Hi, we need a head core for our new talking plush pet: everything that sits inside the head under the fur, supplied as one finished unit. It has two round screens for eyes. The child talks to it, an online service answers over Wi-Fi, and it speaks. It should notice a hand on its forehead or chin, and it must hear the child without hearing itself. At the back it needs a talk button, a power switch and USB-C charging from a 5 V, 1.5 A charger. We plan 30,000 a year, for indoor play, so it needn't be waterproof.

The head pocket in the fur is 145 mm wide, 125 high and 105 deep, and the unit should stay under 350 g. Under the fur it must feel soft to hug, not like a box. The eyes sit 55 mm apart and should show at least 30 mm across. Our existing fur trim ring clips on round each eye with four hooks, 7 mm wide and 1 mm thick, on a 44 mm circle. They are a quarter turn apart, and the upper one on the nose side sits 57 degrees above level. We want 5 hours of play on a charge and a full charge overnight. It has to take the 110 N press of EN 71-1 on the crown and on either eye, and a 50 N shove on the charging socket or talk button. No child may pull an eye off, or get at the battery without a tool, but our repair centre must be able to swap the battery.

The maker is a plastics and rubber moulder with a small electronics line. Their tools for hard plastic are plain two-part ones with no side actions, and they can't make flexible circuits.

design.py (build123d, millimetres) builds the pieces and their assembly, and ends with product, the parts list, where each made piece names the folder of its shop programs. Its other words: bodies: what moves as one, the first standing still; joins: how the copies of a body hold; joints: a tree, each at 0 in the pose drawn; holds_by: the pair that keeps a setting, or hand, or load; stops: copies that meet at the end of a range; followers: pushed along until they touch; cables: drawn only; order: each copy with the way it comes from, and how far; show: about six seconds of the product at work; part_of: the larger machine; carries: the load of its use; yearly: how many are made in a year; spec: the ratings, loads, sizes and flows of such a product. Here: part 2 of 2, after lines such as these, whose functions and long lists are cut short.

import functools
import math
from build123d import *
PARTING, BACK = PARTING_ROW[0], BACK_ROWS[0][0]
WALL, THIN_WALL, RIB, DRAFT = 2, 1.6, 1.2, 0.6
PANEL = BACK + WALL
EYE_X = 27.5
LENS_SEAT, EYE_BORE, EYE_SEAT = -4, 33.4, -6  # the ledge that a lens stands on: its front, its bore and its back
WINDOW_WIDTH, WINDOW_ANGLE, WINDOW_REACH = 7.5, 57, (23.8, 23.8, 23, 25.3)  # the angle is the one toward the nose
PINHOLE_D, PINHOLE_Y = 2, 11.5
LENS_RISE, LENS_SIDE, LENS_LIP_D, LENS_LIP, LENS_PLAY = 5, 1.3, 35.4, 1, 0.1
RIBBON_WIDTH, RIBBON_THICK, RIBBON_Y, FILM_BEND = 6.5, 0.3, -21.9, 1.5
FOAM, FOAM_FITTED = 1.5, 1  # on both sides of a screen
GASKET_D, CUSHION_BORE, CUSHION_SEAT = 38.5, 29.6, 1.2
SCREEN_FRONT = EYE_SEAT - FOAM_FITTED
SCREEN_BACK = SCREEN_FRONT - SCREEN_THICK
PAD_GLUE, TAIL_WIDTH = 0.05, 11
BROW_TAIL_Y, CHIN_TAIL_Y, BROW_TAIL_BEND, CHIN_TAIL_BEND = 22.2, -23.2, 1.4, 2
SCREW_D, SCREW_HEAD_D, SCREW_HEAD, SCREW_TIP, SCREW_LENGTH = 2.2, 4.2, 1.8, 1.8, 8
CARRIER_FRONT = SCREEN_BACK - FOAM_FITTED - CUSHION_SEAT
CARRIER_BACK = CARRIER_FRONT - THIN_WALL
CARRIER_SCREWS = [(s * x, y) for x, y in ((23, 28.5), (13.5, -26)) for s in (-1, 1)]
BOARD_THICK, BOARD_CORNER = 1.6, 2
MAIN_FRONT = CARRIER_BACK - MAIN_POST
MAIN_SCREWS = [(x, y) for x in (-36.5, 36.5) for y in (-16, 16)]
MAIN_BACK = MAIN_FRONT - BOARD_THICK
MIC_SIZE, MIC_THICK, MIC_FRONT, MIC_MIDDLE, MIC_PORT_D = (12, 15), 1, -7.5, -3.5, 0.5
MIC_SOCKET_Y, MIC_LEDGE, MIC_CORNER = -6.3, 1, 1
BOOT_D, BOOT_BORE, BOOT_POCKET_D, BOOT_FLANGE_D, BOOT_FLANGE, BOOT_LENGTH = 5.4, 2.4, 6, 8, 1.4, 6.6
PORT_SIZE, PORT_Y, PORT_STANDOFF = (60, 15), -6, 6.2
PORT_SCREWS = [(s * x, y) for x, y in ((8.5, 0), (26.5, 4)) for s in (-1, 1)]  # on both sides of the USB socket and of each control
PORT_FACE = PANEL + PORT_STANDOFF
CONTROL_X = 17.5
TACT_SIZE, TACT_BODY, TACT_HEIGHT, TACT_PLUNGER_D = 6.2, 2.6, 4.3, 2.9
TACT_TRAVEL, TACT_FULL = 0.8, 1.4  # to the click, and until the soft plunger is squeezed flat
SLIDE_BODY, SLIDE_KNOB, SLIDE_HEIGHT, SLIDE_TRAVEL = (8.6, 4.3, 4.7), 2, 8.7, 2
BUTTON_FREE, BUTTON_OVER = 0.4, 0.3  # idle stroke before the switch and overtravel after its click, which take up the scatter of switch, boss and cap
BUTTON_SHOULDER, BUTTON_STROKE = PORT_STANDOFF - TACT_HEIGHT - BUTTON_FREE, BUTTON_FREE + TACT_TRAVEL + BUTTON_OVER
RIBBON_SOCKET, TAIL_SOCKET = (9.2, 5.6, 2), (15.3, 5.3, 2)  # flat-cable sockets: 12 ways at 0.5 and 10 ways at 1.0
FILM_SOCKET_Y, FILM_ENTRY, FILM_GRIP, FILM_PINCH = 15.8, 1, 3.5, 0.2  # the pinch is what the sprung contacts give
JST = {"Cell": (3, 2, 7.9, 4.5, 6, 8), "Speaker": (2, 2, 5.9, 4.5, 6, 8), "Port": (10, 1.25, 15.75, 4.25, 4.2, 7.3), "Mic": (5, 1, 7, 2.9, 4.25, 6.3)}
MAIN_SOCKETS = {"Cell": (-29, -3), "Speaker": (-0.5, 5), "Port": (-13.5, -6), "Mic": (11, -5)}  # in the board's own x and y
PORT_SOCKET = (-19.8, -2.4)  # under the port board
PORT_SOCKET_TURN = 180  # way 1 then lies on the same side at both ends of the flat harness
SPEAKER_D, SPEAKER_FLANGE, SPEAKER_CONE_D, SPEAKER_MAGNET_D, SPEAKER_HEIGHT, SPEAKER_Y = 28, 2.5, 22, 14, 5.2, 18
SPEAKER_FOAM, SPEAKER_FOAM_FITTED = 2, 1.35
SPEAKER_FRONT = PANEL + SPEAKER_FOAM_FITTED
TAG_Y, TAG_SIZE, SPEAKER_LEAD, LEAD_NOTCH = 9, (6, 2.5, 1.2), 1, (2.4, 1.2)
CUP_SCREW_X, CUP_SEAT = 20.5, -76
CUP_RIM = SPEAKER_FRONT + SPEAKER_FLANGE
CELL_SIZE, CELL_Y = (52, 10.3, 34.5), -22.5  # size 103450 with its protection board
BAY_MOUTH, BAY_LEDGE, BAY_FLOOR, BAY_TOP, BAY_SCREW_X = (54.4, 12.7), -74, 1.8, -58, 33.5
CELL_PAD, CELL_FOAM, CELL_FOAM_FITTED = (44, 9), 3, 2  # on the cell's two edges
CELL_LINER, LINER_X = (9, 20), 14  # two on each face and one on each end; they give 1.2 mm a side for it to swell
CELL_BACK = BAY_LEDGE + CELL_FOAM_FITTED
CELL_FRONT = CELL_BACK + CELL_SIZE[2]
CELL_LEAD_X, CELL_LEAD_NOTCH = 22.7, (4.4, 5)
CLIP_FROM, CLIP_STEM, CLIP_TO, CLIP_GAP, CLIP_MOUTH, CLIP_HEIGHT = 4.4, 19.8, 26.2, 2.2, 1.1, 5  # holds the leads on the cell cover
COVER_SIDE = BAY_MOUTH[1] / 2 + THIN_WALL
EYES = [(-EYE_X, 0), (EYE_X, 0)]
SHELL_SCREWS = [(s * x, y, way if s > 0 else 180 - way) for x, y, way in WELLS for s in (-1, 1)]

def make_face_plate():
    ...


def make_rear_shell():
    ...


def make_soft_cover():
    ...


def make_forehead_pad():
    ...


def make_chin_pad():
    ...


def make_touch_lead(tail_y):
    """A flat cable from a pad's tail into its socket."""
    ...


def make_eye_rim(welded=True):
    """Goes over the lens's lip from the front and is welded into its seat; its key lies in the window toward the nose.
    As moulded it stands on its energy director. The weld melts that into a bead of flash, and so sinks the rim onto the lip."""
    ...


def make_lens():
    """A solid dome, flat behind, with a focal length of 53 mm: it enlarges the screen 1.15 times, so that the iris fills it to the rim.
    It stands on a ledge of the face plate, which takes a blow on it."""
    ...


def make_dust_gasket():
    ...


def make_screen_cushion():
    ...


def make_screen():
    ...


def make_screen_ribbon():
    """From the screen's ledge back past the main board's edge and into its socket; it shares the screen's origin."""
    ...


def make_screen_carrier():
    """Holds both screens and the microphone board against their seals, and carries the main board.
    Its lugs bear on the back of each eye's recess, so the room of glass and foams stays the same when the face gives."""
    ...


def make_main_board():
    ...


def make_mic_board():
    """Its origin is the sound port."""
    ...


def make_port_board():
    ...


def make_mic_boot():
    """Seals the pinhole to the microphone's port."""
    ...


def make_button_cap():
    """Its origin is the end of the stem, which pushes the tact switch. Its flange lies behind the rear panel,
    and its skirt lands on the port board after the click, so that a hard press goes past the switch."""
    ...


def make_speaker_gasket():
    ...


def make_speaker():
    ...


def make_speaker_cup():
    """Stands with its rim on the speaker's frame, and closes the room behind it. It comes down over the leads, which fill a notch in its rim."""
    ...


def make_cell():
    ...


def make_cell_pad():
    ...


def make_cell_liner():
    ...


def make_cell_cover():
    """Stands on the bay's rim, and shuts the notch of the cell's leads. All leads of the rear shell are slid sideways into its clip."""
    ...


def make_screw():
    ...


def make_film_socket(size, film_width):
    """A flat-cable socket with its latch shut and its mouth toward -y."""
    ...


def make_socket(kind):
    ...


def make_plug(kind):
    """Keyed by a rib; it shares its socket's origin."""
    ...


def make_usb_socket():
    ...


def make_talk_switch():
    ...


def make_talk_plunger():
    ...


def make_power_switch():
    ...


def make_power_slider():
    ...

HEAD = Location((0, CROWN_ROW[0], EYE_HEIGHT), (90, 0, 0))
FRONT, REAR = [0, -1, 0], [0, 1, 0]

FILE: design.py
def ahead(x, y, z):
    """A place in the head for a piece whose z points forward."""
    return HEAD * Pos(x, y, z)


def astern(x, y, z):
    """A place in the head for a piece whose z points to the back."""
    return HEAD * Pos(x, y, z) * Rot(0, 180, 0)


def squeezed(free, fitted):
    """How far a soft piece is drawn into each of the two faces that press it."""
    return (free - fitted) / 2


MAIN, MIC, PORT = astern(0, 0, MAIN_FRONT), astern(0, PINHOLE_Y, MIC_FRONT), astern(0, PORT_Y, PORT_FACE + BOARD_THICK)
ON_MAIN = {kind: MAIN * Pos(x, y, BOARD_THICK) * Rot(0, 0, PORT_SOCKET_TURN if kind == "Port" else 0) for kind, (x, y) in MAIN_SOCKETS.items()}
ON_MIC = MIC * Pos(0, MIC_SOCKET_Y, MIC_THICK)
UNDER_PORT = PORT * Pos(*PORT_SOCKET, 0) * Rot(0, 180, 0)
CELL_MIDDLE = ahead(0, CELL_Y, (CELL_BACK + CELL_FRONT) / 2)
LINERS = [*((turn, x, CELL_SIZE[1] / 2) for turn in (0, 180) for x in (-LINER_X, LINER_X)), *((turn, 0, CELL_SIZE[0] / 2) for turn in (90, 270))]
TALK, POWER = PORT * Pos(-CONTROL_X, 0, BOARD_THICK), PORT * Pos(CONTROL_X, 0, BOARD_THICK)

if __name__ == "__main__":
    screw, rim, lens, screen, ribbon = make_screw(), make_eye_rim(), make_lens(), make_screen(), make_screen_ribbon()
    gasket, cushion, cell_pad, liner = make_dust_gasket(), make_screen_cushion(), make_cell_pad(), make_cell_liner()
    ribbon_socket, tail_socket = make_film_socket(RIBBON_SOCKET, RIBBON_WIDTH), make_film_socket(TAIL_SOCKET, TAIL_WIDTH)
    sockets, plugs = {kind: make_socket(kind) for kind in JST}, {kind: make_plug(kind) for kind in JST}
    assembly = Compound(children=[
        HEAD * make_face_plate(),  # Face plate-1
        HEAD * make_rear_shell(),  # Rear shell-1
        HEAD * make_soft_cover(),  # Soft cover-1
        HEAD * make_forehead_pad(),  # Forehead pad-1
        HEAD * make_chin_pad(),  # Chin pad-1
        HEAD * make_touch_lead(BROW_TAIL_Y),  # Forehead lead-1
        HEAD * make_touch_lead(CHIN_TAIL_Y),  # Chin lead-1
        *[ahead(x, y, LENS_SEAT) * Rot(0, 0, WINDOW_ANGLE if x < 0 else 180 - WINDOW_ANGLE) * rim for x, y in EYES],  # Eye rim
        *[ahead(x, y, LENS_SEAT) * lens for x, y in EYES],  # Lens
        *[ahead(x, y, SCREEN_FRONT - squeezed(FOAM, FOAM_FITTED)) * gasket for x, y in EYES],  # Dust gasket
        *[ahead(x, y, SCREEN_BACK) * screen for x, y in EYES],  # Screen
        *[ahead(x, y, SCREEN_BACK) * ribbon for x, y in EYES],  # Screen ribbon
        *[ahead(x, y, CARRIER_FRONT + CUSHION_SEAT - squeezed(FOAM, FOAM_FITTED)) * cushion for x, y in EYES],  # Screen cushion
        HEAD * make_screen_carrier(),  # Screen carrier-1
        ahead(0, PINHOLE_Y, MIC_FRONT - squeezed(BOOT_LENGTH, -WALL - MIC_FRONT)) * make_mic_boot(),  # Mic boot-1
        MIC * make_mic_board(),  # Mic board-1
        MAIN * make_main_board(),  # Main board-1
        *[MAIN * Pos(-x, -FILM_SOCKET_Y, BOARD_THICK) * ribbon_socket for x, _ in EYES],  # Ribbon socket
        *[MAIN * Rot(0, 0, turn) * Pos(0, -FILM_SOCKET_Y, BOARD_THICK) * tail_socket for turn in (180, 0)],  # Tail socket
        ON_MAIN["Cell"] * sockets["Cell"],  # Cell socket-1
        ON_MAIN["Cell"] * plugs["Cell"],  # Cell plug-1
        ON_MAIN["Speaker"] * sockets["Speaker"],  # Speaker socket-1
        ON_MAIN["Speaker"] * plugs["Speaker"],  # Speaker plug-1
        *[place * sockets["Port"] for place in (ON_MAIN["Port"], UNDER_PORT)],  # Port socket
        *[place * plugs["Port"] for place in (ON_MAIN["Port"], UNDER_PORT)],  # Port plug
        *[place * sockets["Mic"] for place in (ON_MAIN["Mic"], ON_MIC)],  # Mic socket
        *[place * plugs["Mic"] for place in (ON_MAIN["Mic"], ON_MIC)],  # Mic plug
        PORT * make_port_board(),  # Port board-1
        PORT * Pos(0, 0, BOARD_THICK) * make_usb_socket(),  # USB socket-1
        TALK * make_talk_switch(),  # Talk switch-1
        TALK * make_talk_plunger(),  # Talk plunger-1
        TALK * Pos(0, 0, TACT_HEIGHT + BUTTON_FREE) * make_button_cap(),  # Button cap-1
        POWER * make_power_switch(),  # Power switch-1
        POWER * Pos(SLIDE_TRAVEL / 2, 0, 0) * make_power_slider(),  # Power slider-1
        ahead(0, SPEAKER_Y, PANEL - squeezed(SPEAKER_FOAM, SPEAKER_FOAM_FITTED)) * make_speaker_gasket(),  # Speaker gasket-1
        ahead(0, SPEAKER_Y, SPEAKER_FRONT) * make_speaker(),  # Speaker-1
        ahead(0, SPEAKER_Y, CUP_RIM) * make_speaker_cup(),  # Speaker cup-1
        *[ahead(0, CELL_Y, z - squeezed(CELL_FOAM, CELL_FOAM_FITTED)) * cell_pad for z in (BAY_LEDGE, CELL_FRONT)],  # Cell pad
        *[CELL_MIDDLE * Rot(0, 0, turn) * Pos(x, y, 0) * Rot(-90, 0, 0) * liner for turn, x, y in LINERS],  # Cell liner
        ahead(0, CELL_Y, CELL_BACK) * make_cell(),  # Cell-1
        ahead(0, CELL_Y, BAY_TOP) * make_cell_cover(),  # Cell cover-1
        *[astern(x, y, CARRIER_BACK - THIN_WALL) * screw for x, y in CARRIER_SCREWS],  # Screw
        *[astern(x, y, MAIN_BACK) * screw for x, y in MAIN_SCREWS],  # Screw
        *[ahead(s * CUP_SCREW_X, SPEAKER_Y, CUP_SEAT + THIN_WALL) * screw for s in (-1, 1)],  # Screw
        *[ahead(s * BAY_SCREW_X, CELL_Y, BAY_TOP + THIN_WALL) * screw for s in (-1, 1)],  # Screw
        *[ahead(x, y, PARTING + WALL) * screw for x, y, _ in SHELL_SCREWS],  # Screw
        *[ahead(x, PORT_Y + y, PORT_FACE + BOARD_THICK) * screw for x, y in PORT_SCREWS],  # Screw
    ])


# ================================================================ wiring
def point(place):
    return [round(v, 2) for v in place.position]


def way(x, y, z):
    """A direction in the head, in the product's frame."""
    return [x, -z, y]


def harness(colours, d, *stations):
    """Wires side by side, from -x to +x. A station is a place, the way that they run there, and their pitch across x."""
    middle = (len(colours) - 1) / 2
    return [{"d": d, "finish": f"{colour} plastic", "through": [["head", point(Pos((k - middle) * pitch, 0, 0) * place), way(*run)] for place, run, pitch in stations]}
            for k, colour in enumerate(colours)]


def plug_top(place, kind, run):
    return place * Pos(0, 0, JST[kind][5]), run, JST[kind][1]


def through_clip(x, pitch):
    """Two stations in the cell cover's clip."""
    return [(ahead(x, CELL_Y + COVER_SIDE + CLIP_GAP / 2, z), (0, 0, 1), pitch) for z in (BAY_TOP + 1, BAY_TOP + CLIP_HEIGHT)]


def copies(name, first, last=None):
    return [f"{name}-{k}" for k in range(first, (last or first) + 1)]


def made(folder, material, finish, **more):
    return {"folder": folder, "material": material, "finish": finish, **more}


def bought(name, finish, material, grams, **more):
    return {"bought": name, "finish": finish, "material": material, "grams": grams, **more}


def soldered(board, *parts):
    return [[part, board, "solder"] for part in parts]


SCREEN_UNIT = "round IPS LCD screen 1.28 inch 240 x 240 GC9A01 with LED backlight and ribbon, 3.3 V 40 mA"
TOY_PUSH, FINGER_PUSH = 110, 50  # N; the first is the compression test of EN 71-1
TALK_UNIT, POWER_UNIT = "tact switch 6.2 x 6.2 x 4.3 KSC741J with soft plunger, 32 V 50 mA, 3 N", "slide switch SPDT OS102011MS2Q with detent, 12 V 0.1 A"
FLAT_CABLE = "flat flexible cable FFC, 10 ways at 1.0, cut to length, 0.12 thick, one end stiffened to 0.30 and tinned, one stripped for soldering"
FILMS = [*copies("Screen ribbon", 1, 2), "Forehead lead-1", "Chin lead-1"]
MAIN_PARTS = [*copies("Ribbon socket", 1, 2), *copies("Tail socket", 1, 2), "Cell socket-1", "Speaker socket-1", "Port socket-1", "Mic socket-1"]

product = {
    "name": "Plush toy head core with two screen eyes",
    "yearly": 30000,
    "part_of": "talking plush toy",
    "pieces": {
        "Face plate": made("face_plate", "ABS", "#dcc3cb plastic"),
        "Rear shell": made("rear_shell", "ABS V0", "#dcc3cb plastic"),
        "Soft cover": made("soft_cover", "silicone", "#d8dee2 milky silicone"),
        "Forehead pad": made("forehead_pad", "copper", "#b96f06 paint"),
        "Chin pad": made("chin_pad", "copper", "#b96f06 paint"),
        "Eye rim": made("eye_rim", "ABS", "#41381f paint", set=True),
        "Lens": made("lens", "PC", "clear"),
        "Dust gasket": made("dust_gasket", "foam", "black foam"),
        "Screen cushion": made("screen_cushion", "foam", "black foam"),
        "Screen carrier": made("screen_carrier", "ABS", "#35130e plastic"),
        "Mic boot": made("mic_boot", "silicone", "black rubber"),
        "Mic board": made("mic_board", "FR4", "green plastic"),
        "Main board": made("main_board", "FR4", "green plastic"),
        "Port board": made("port_board", "FR4", "green plastic"),
        "Button cap": made("button_cap", "ABS", "white plastic"),
        "Speaker gasket": made("speaker_gasket", "foam", "black foam"),
        "Speaker cup": made("speaker_cup", "ABS", "black plastic"),
        "Cell pad": made("cell_pad", "foam", "black foam"),
        "Cell liner": made("cell_liner", "foam", "black foam"),
        "Cell cover": made("cell_cover", "ABS V0", "black plastic"),
        "Screen": bought(SCREEN_UNIT, "#14307e plastic", "glass", 3.5),
        "Screen ribbon": bought(SCREEN_UNIT, "#8a4a10 plastic", "PET", 0.1, flexible=True),
        "Forehead lead": bought(FLAT_CABLE, "white plastic", "PET", 0.1, flexible=True),
        "Chin lead": bought(FLAT_CABLE, "white plastic", "PET", 0.1, flexible=True),
        "Speaker": bought("speaker 28 mm 8 ohm 1.5 W, sold with its leads soldered on", "blackened steel", "steel DC01", 6),
        "Cell": bought("lithium-polymer cell 103450 3.7 V 1800 mAh with protection circuit, 10k thermistor and leads, 52 x 34.5 x 10.3", "aluminium", "aluminium 3003-H14", 36),
        "Ribbon socket": bought("flat-cable socket Hirose FH12-12S-0.5SH, 12 ways, with latch", "#d8cfb8 plastic", "PA6", 0.2),
        "Tail socket": bought("flat-cable socket Molex 200528-0100, 10 ways, with latch", "#d8cfb8 plastic", "PA6", 0.3),
        "Cell socket": bought("JST socket B3B-PH-K, 2 A", "white plastic", "PA6", 0.2),
        "Cell plug": bought("JST plug PHR-3, 2 A", "white plastic", "PA6", 0.2),
        "Speaker socket": bought("JST socket B2B-PH-K, 2 A", "white plastic", "PA6", 0.15),
        "Speaker plug": bought("JST plug PHR-2, 2 A", "white plastic", "PA6", 0.15),
        "Port socket": bought("JST socket BM10B-GHS-TBT, 1 A a way", "#d8cfb8 plastic", "PA6", 0.25),
        "Port plug": bought("JST plug GHR-10V-S, 1 A a way", "white plastic", "PA6", 0.2),
        "Mic socket": bought("JST socket BM05B-SRSS-TB, 1 A", "#d8cfb8 plastic", "PA6", 0.1),
        "Mic plug": bought("JST plug SHR-05V-S, 1 A", "white plastic", "PA6", 0.1),
        "USB socket": bought("USB-C socket, upright, GT-USB-7051, 5 V 3 A", "stainless steel", "stainless steel 304", 0.7),
        "Talk switch": bought(TALK_UNIT, "black plastic", "PA6", 0.2),
        "Talk plunger": bought(TALK_UNIT, "black plastic", "PA6", 0.03),
        "Power switch": bought(POWER_UNIT, "zinc steel", "steel DC01", 0.5),
        "Power slider": bought(POWER_UNIT, "black plastic", "acetal (POM)", 0.05),
        "Screw": {"bought": f"TAPPING {SCREW_D}x{SCREW_LENGTH}", "finish": "zinc steel"},
    },
    "bodies": {"head": ["Face plate-1"], "button": ["Button cap-1"], "plunger": ["Talk plunger-1"], "slider": ["Power slider-1"]},
    "joins": [
        # Pads and foams carry transfer adhesive on one side, the screens' cushions on both. The microphone board is taped to its seat.
        ["Forehead pad-1", "Face plate-1", "glue"], ["Chin pad-1", "Face plate-1", "glue"],
        *([foam, "Cell-1", "glue"] for foam in (*copies("Cell pad", 1, 2), *copies("Cell liner", 1, 6))),
        *([f"Screen cushion-{k}", other, "glue"] for k in (1, 2) for other in ("Screen carrier-1", f"Screen-{k}")),
        *([f"Dust gasket-{k}", f"Screen-{k}", "glue"] for k in (1, 2)),
        ["Mic board-1", "Screen carrier-1", "glue"],
        # The rims are welded by ultrasound, so that a child cannot pull an eye off.
        *([f"Eye rim-{k}", "Face plate-1", "weld"] for k in (1, 2)),
        *soldered("Forehead pad-1", "Forehead lead-1"),
        *soldered("Chin pad-1", "Chin lead-1"),
        *soldered("Main board-1", *MAIN_PARTS),
        *soldered("Mic board-1", "Mic socket-2"),
        *soldered("Port board-1", "Port socket-2", "USB socket-1", "Talk switch-1", "Power switch-1"),
        *([film, socket, "clamp"] for film, socket in zip(FILMS, MAIN_PARTS)),
        # A plug is held by its socket's own detent or latch
        *([f"{kind} plug-{k}", f"{kind} socket-{k}", "press"] for kind, count in (("Cell", 1), ("Speaker", 1), ("Port", 2), ("Mic", 2)) for k in range(1, count + 1)),
    ],
    "joints": [
        {"name": "talk", "type": "slide", "on": "head", "moves": "button", "at": point(TALK * Pos(0, 0, PORT_STANDOFF)), "axis": FRONT, "range": [0, BUTTON_STROKE]},
        {"name": "click", "type": "slide", "on": "head", "moves": "plunger", "at": point(TALK * Pos(0, 0, TACT_BODY)), "axis": FRONT, "range": [0, TACT_FULL]},
        {"name": "power", "type": "slide", "on": "head", "moves": "slider", "at": point(POWER * Pos(0, 0, 3)), "axis": [1, 0, 0], "range": [0, SLIDE_TRAVEL], "holds_by": ["Power slider-1", "Power switch-1"]},
    ],
    "followers": [{"joint": "click", "between": ["Talk plunger-1", "Button cap-1"], "toward": -1}],  # the switch's own dome pushes it back
    "stops": [
        {"joint": "talk", "at": 0, "between": ["Button cap-1", "Rear shell-1"]},
        {"joint": "talk", "at": BUTTON_STROKE, "between": ["Button cap-1", "Port board-1"]},
        {"joint": "click", "at": TACT_FULL, "between": ["Talk plunger-1", "Talk switch-1"]},
        *({"joint": "power", "at": at, "between": ["Power slider-1", "Power switch-1"]} for at in (0, SLIDE_TRAVEL)),
    ],

    # Supply rails:
    #   VUSB  5 V from a 1.5 A charger: 0.3 A with the toy off; with it on 0.35 A in the mean, 0.85 A at full load and 1.15 A at the speaker's crest.
    #         From the USB socket through fuse F1 (1 A, opens at 1.8 A) beside it, by two ways out and two back of the port harness (2 A together)
    #   VBAT  3.5 to 4.2 V, 1.1 A peak, from the cell by its three leads (plus, thermistor, minus; 2 A), through fuse F2 (1.5 A).
    #         It is charged at 0.3 A, and at 0.1 A while the toy is on. The toy goes to sleep at 3.5 V, with about a twelfth of the charge left.
    #   VSYS  3.1 to 4.7 V, 1.1 A peak, from VUSB through diode D1 (2 A) or else from VBAT through Q1, and then through Q2, which the power switch
    #         turns on by the port harness. It feeds the amplifier, the backlight driver and the converter.
    #   +3V3  3.3 V, 0.55 A peak, from the step-down converter to radio module, motion sensor, screens and microphone.
    #         With all peaks at once and 0.4 ohm in the cell's path it is 3.23 V at 3.7 V, and 3.04 V at 3.5 V.
    # Screens: serial bus and backlight (in series, held at 20 mA) by their ribbons. Touch pads: one touch input each, by their flat cables.
    # Microphone: I2S by the five-wire harness. Speaker: amplifier, 0.55 A peak, by its two leads. Talk button: an input, by the port harness.
    # Lamps: the charger's two status outputs, by the port harness, also with the switch off; the radio module reads both, and the voltages of cell and inlet.
    # The leads of the rear shell pass the clip on the cell cover and rise in loops in the middle of the head, away from rims and bosses.
    # They reach their sockets while the rear shell stands on its chin beside the face plate.
    "cables": [
        *harness(["black", "yellow", "red"], 1.1, (ahead(CELL_LEAD_X, CELL_Y + CELL_SIZE[1] / 2, BAY_TOP - 3), (0, 1, 0), 1.2), *through_clip(CELL_LEAD_X, 1.2),
                 (ahead(23, -5, -47), (0.1, 1, 0), 1.4), (ahead(25, 16, -49), (0.1, 1, 0), 1.4), (ahead(26, 22, -43), (0, 0, 1), 1.4), (ahead(27, 15, -38), (0.1, -1, 0), 1.4),
                 (ahead(28.5, 3, -38), (0.1, -1, 0), 1.8), plug_top(ON_MAIN["Cell"], "Cell", (0, 0, 1))),
        *harness(["black", "red"], SPEAKER_LEAD, *((ahead(0, SPEAKER_Y + y, CUP_RIM + LEAD_NOTCH[1] / 2), (0, 1, 0), 1.1) for y in (TAG_Y + TAG_SIZE[1] / 2, SPEAKER_D / 2 + 1)),
                 (ahead(0, 37.5, -78), (0, 0, 1), 1.1), (ahead(1, 30, -71), (0.1, -1, 0), 1.1), (ahead(6, -4, -68), (0.1, -1, 0), 1.1), *through_clip(7.2, 1.1),
                 (ahead(6, -5, -48), (-0.1, 1, 0), 1.1), (ahead(3, 20, -49), (-0.1, 1, 0), 1.1), (ahead(2, 26, -43), (0, 0, 1), 1.1), (ahead(1, 19, -38), (0, -1, 0), 1.1),
                 (ahead(0.5, 11, -38), (0, -1, 0), 1.6), plug_top(ON_MAIN["Speaker"], "Speaker", (0, 0, 1))),
        *harness(["white", "green", "red", "red", "black", "black", "blue", "yellow", "orange", "grey"], 0.8, plug_top(UNDER_PORT, "Port", (0, 0, 1)), *through_clip(13.6, 0.9),
                 (ahead(13.5, -5, -47), (0, 1, 0), 1), (ahead(13.5, 16, -49), (0, 1, 0), 1), (ahead(13.5, 22, -43), (0, 0, 1), 1), (ahead(13.5, 15, -37), (0, -1, 0), 1),
                 (ahead(13.5, 0, -37), (0, -1, 0), 1.1), plug_top(ON_MAIN["Port"], "Port", (0, 0, 1))),
        # The microphone's lead lies between the carrier's ribs and the main board, and goes round the board's upper edge.
        *harness(["red", "blue", "black", "yellow", "white"], 0.6, plug_top(ON_MIC, "Mic", (0, 0, -1)), (ahead(-2, 9, MAIN_FRONT + 1.7), (-0.7, 1, 0), 0.9),
                 (ahead(-13, 21, MAIN_FRONT + 1.7), (-0.2, 1, 0), 0.9), (ahead(-13.5, 25, MAIN_BACK - 4), (0, 0, -1), 0.9), (ahead(-13, 16, -35), (0, -1, -0.1), 0.9),
                 (ahead(-11.5, 0, -35), (0, -1, 0), 0.9), plug_top(ON_MAIN["Mic"], "Mic", (0, 0, 1))),
    ],
    "order": [
        {"put": ["Face plate-1"]},
        {"put": copies("Lens", 1, 2), "from": FRONT, "travel": 10},
        {"put": copies("Eye rim", 1, 2), "from": FRONT, "travel": 10},
        # From here on the face plate lies face down in a nest; all that the carrier brings is stuck to it.
        {"put": ["Mic boot-1"], "from": REAR, "travel": 45},
        {"group": "carrier", "steps": [
            {"put": ["Screen carrier-1"]},
            {"put": copies("Screen cushion", 1, 2), "from": FRONT, "travel": 10},
            *({"put": [f"Screen-{k}", f"Screen ribbon-{k}"], "from": FRONT, "travel": 25} for k in (1, 2)),
            {"put": copies("Dust gasket", 1, 2), "from": FRONT, "travel": 10},
            {"group": "microphone", "steps": [{"put": ["Mic board-1"]}, {"put": ["Mic socket-2"], "from": REAR, "travel": 10}]},
            {"put": ["@microphone"], "from": FRONT, "travel": 15}]},
        {"put": ["@carrier"], "from": REAR, "travel": 45},
        {"put": copies("Screw", 1, 4), "from": REAR, "travel": 40},
        {"put": ["Mic plug-2"], "from": REAR, "travel": 35},
        {"group": "main", "steps": [{"put": ["Main board-1"]}, {"put": MAIN_PARTS, "from": REAR, "travel": 10}]},
        # The board comes down clear of the ribbons' ends, which then go into their sockets and are latched.
        {"put": ["@main"], "path": [[0, 0, 5.5], [0, 30, 0]]},
        {"put": copies("Screw", 5, 8), "from": REAR, "travel": 35},
        # A lead is soldered to its pad by hot bar and goes straight through the slot. Once the pad is stuck down, the lead is turned into its socket and latched.
        *(step for pad in ("Forehead", "Chin") for step in (
            {"group": pad, "steps": [{"put": [f"{pad} pad-1"]}, {"put": [f"{pad} lead-1"], "from": REAR, "travel": 5}]},
            {"put": [f"@{pad}"], "from": FRONT, "travel": 45})),
        {"group": "back", "steps": [
            {"put": ["Rear shell-1"]},
            {"put": ["Speaker gasket-1"], "from": FRONT, "travel": 55},
            {"put": ["Speaker-1"], "from": FRONT, "travel": 55},
            {"put": ["Speaker cup-1"], "from": FRONT, "travel": 55},
            {"put": copies("Screw", 9, 10), "from": FRONT, "travel": 50},
            {"put": ["Button cap-1"], "from": FRONT, "travel": 55},
            {"group": "port", "steps": [
                {"put": ["Port board-1"]},
                {"put": ["USB socket-1"], "from": REAR, "travel": 10},
                {"put": ["Talk switch-1", "Talk plunger-1"], "from": REAR, "travel": 10},
                {"put": ["Power switch-1", "Power slider-1"], "from": REAR, "travel": 10},
                {"put": ["Port socket-2"], "from": FRONT, "travel": 10},
                {"put": ["Port plug-2"], "from": FRONT, "travel": 10}]},
            {"put": ["@port"], "from": FRONT, "travel": 55},
            {"put": copies("Screw", 17, 20), "from": FRONT, "travel": 50},
            {"group": "cell", "steps": [
                {"put": ["Cell-1"]},
                {"put": ["Cell pad-1"], "from": REAR, "travel": 5},
                {"put": ["Cell pad-2"], "from": FRONT, "travel": 5},
                {"put": copies("Cell liner", 1, 2), "from": [0, 0, 1], "travel": 5},
                {"put": copies("Cell liner", 3, 4), "from": [0, 0, -1], "travel": 5},
                {"put": ["Cell liner-5"], "from": [-1, 0, 0], "travel": 5},
                {"put": ["Cell liner-6"], "from": [1, 0, 0], "travel": 5}]},
            {"put": ["@cell"], "from": FRONT, "travel": 40},
            {"put": ["Cell cover-1"], "from": FRONT, "travel": 25},
            {"put": copies("Screw", 11, 12), "from": FRONT, "travel": 30}]},
        {"put": ["Mic plug-1", "Speaker plug-1", "Port plug-1", "Cell plug-1"], "from": REAR, "travel": 25},
        {"put": ["@back"], "from": REAR, "travel": 20},
        {"put": copies("Screw", 13, 16), "from": FRONT, "travel": 50},
        {"put": ["Soft cover-1"], "from": REAR, "travel": 90},  # stretched over the core by its face opening
    ],
    "show": [
        {"move": {"power": SLIDE_TRAVEL}, "seconds": 0.8},
        {"move": {"power": 0}, "seconds": 0.8},
        {"light": True, "seconds": 1.5},
        {"move": {"talk": BUTTON_STROKE}, "seconds": 0.5},
        {"light": True, "seconds": 2},
        {"move": {"talk": 0}, "seconds": 0.5},
    ],
    "carries": [{"on": ["Soft cover-1"], "newtons": TOY_PUSH}],
    "spec": {"grams": 290, "size": [130, None, 113], "volts": 3.7, "watts": 1.1, "run_hours": 5,
             "loads": [{"on": "Lens-1", "newtons": TOY_PUSH, "way": REAR, "at": point(ahead(-EYE_X, 0, LENS_SEAT + LENS_SIDE + LENS_RISE))},
                       {"on": "USB socket-1", "newtons": FINGER_PUSH, "way": FRONT}, {"on": "Button cap-1", "newtons": FINGER_PUSH, "way": FRONT}]},
}
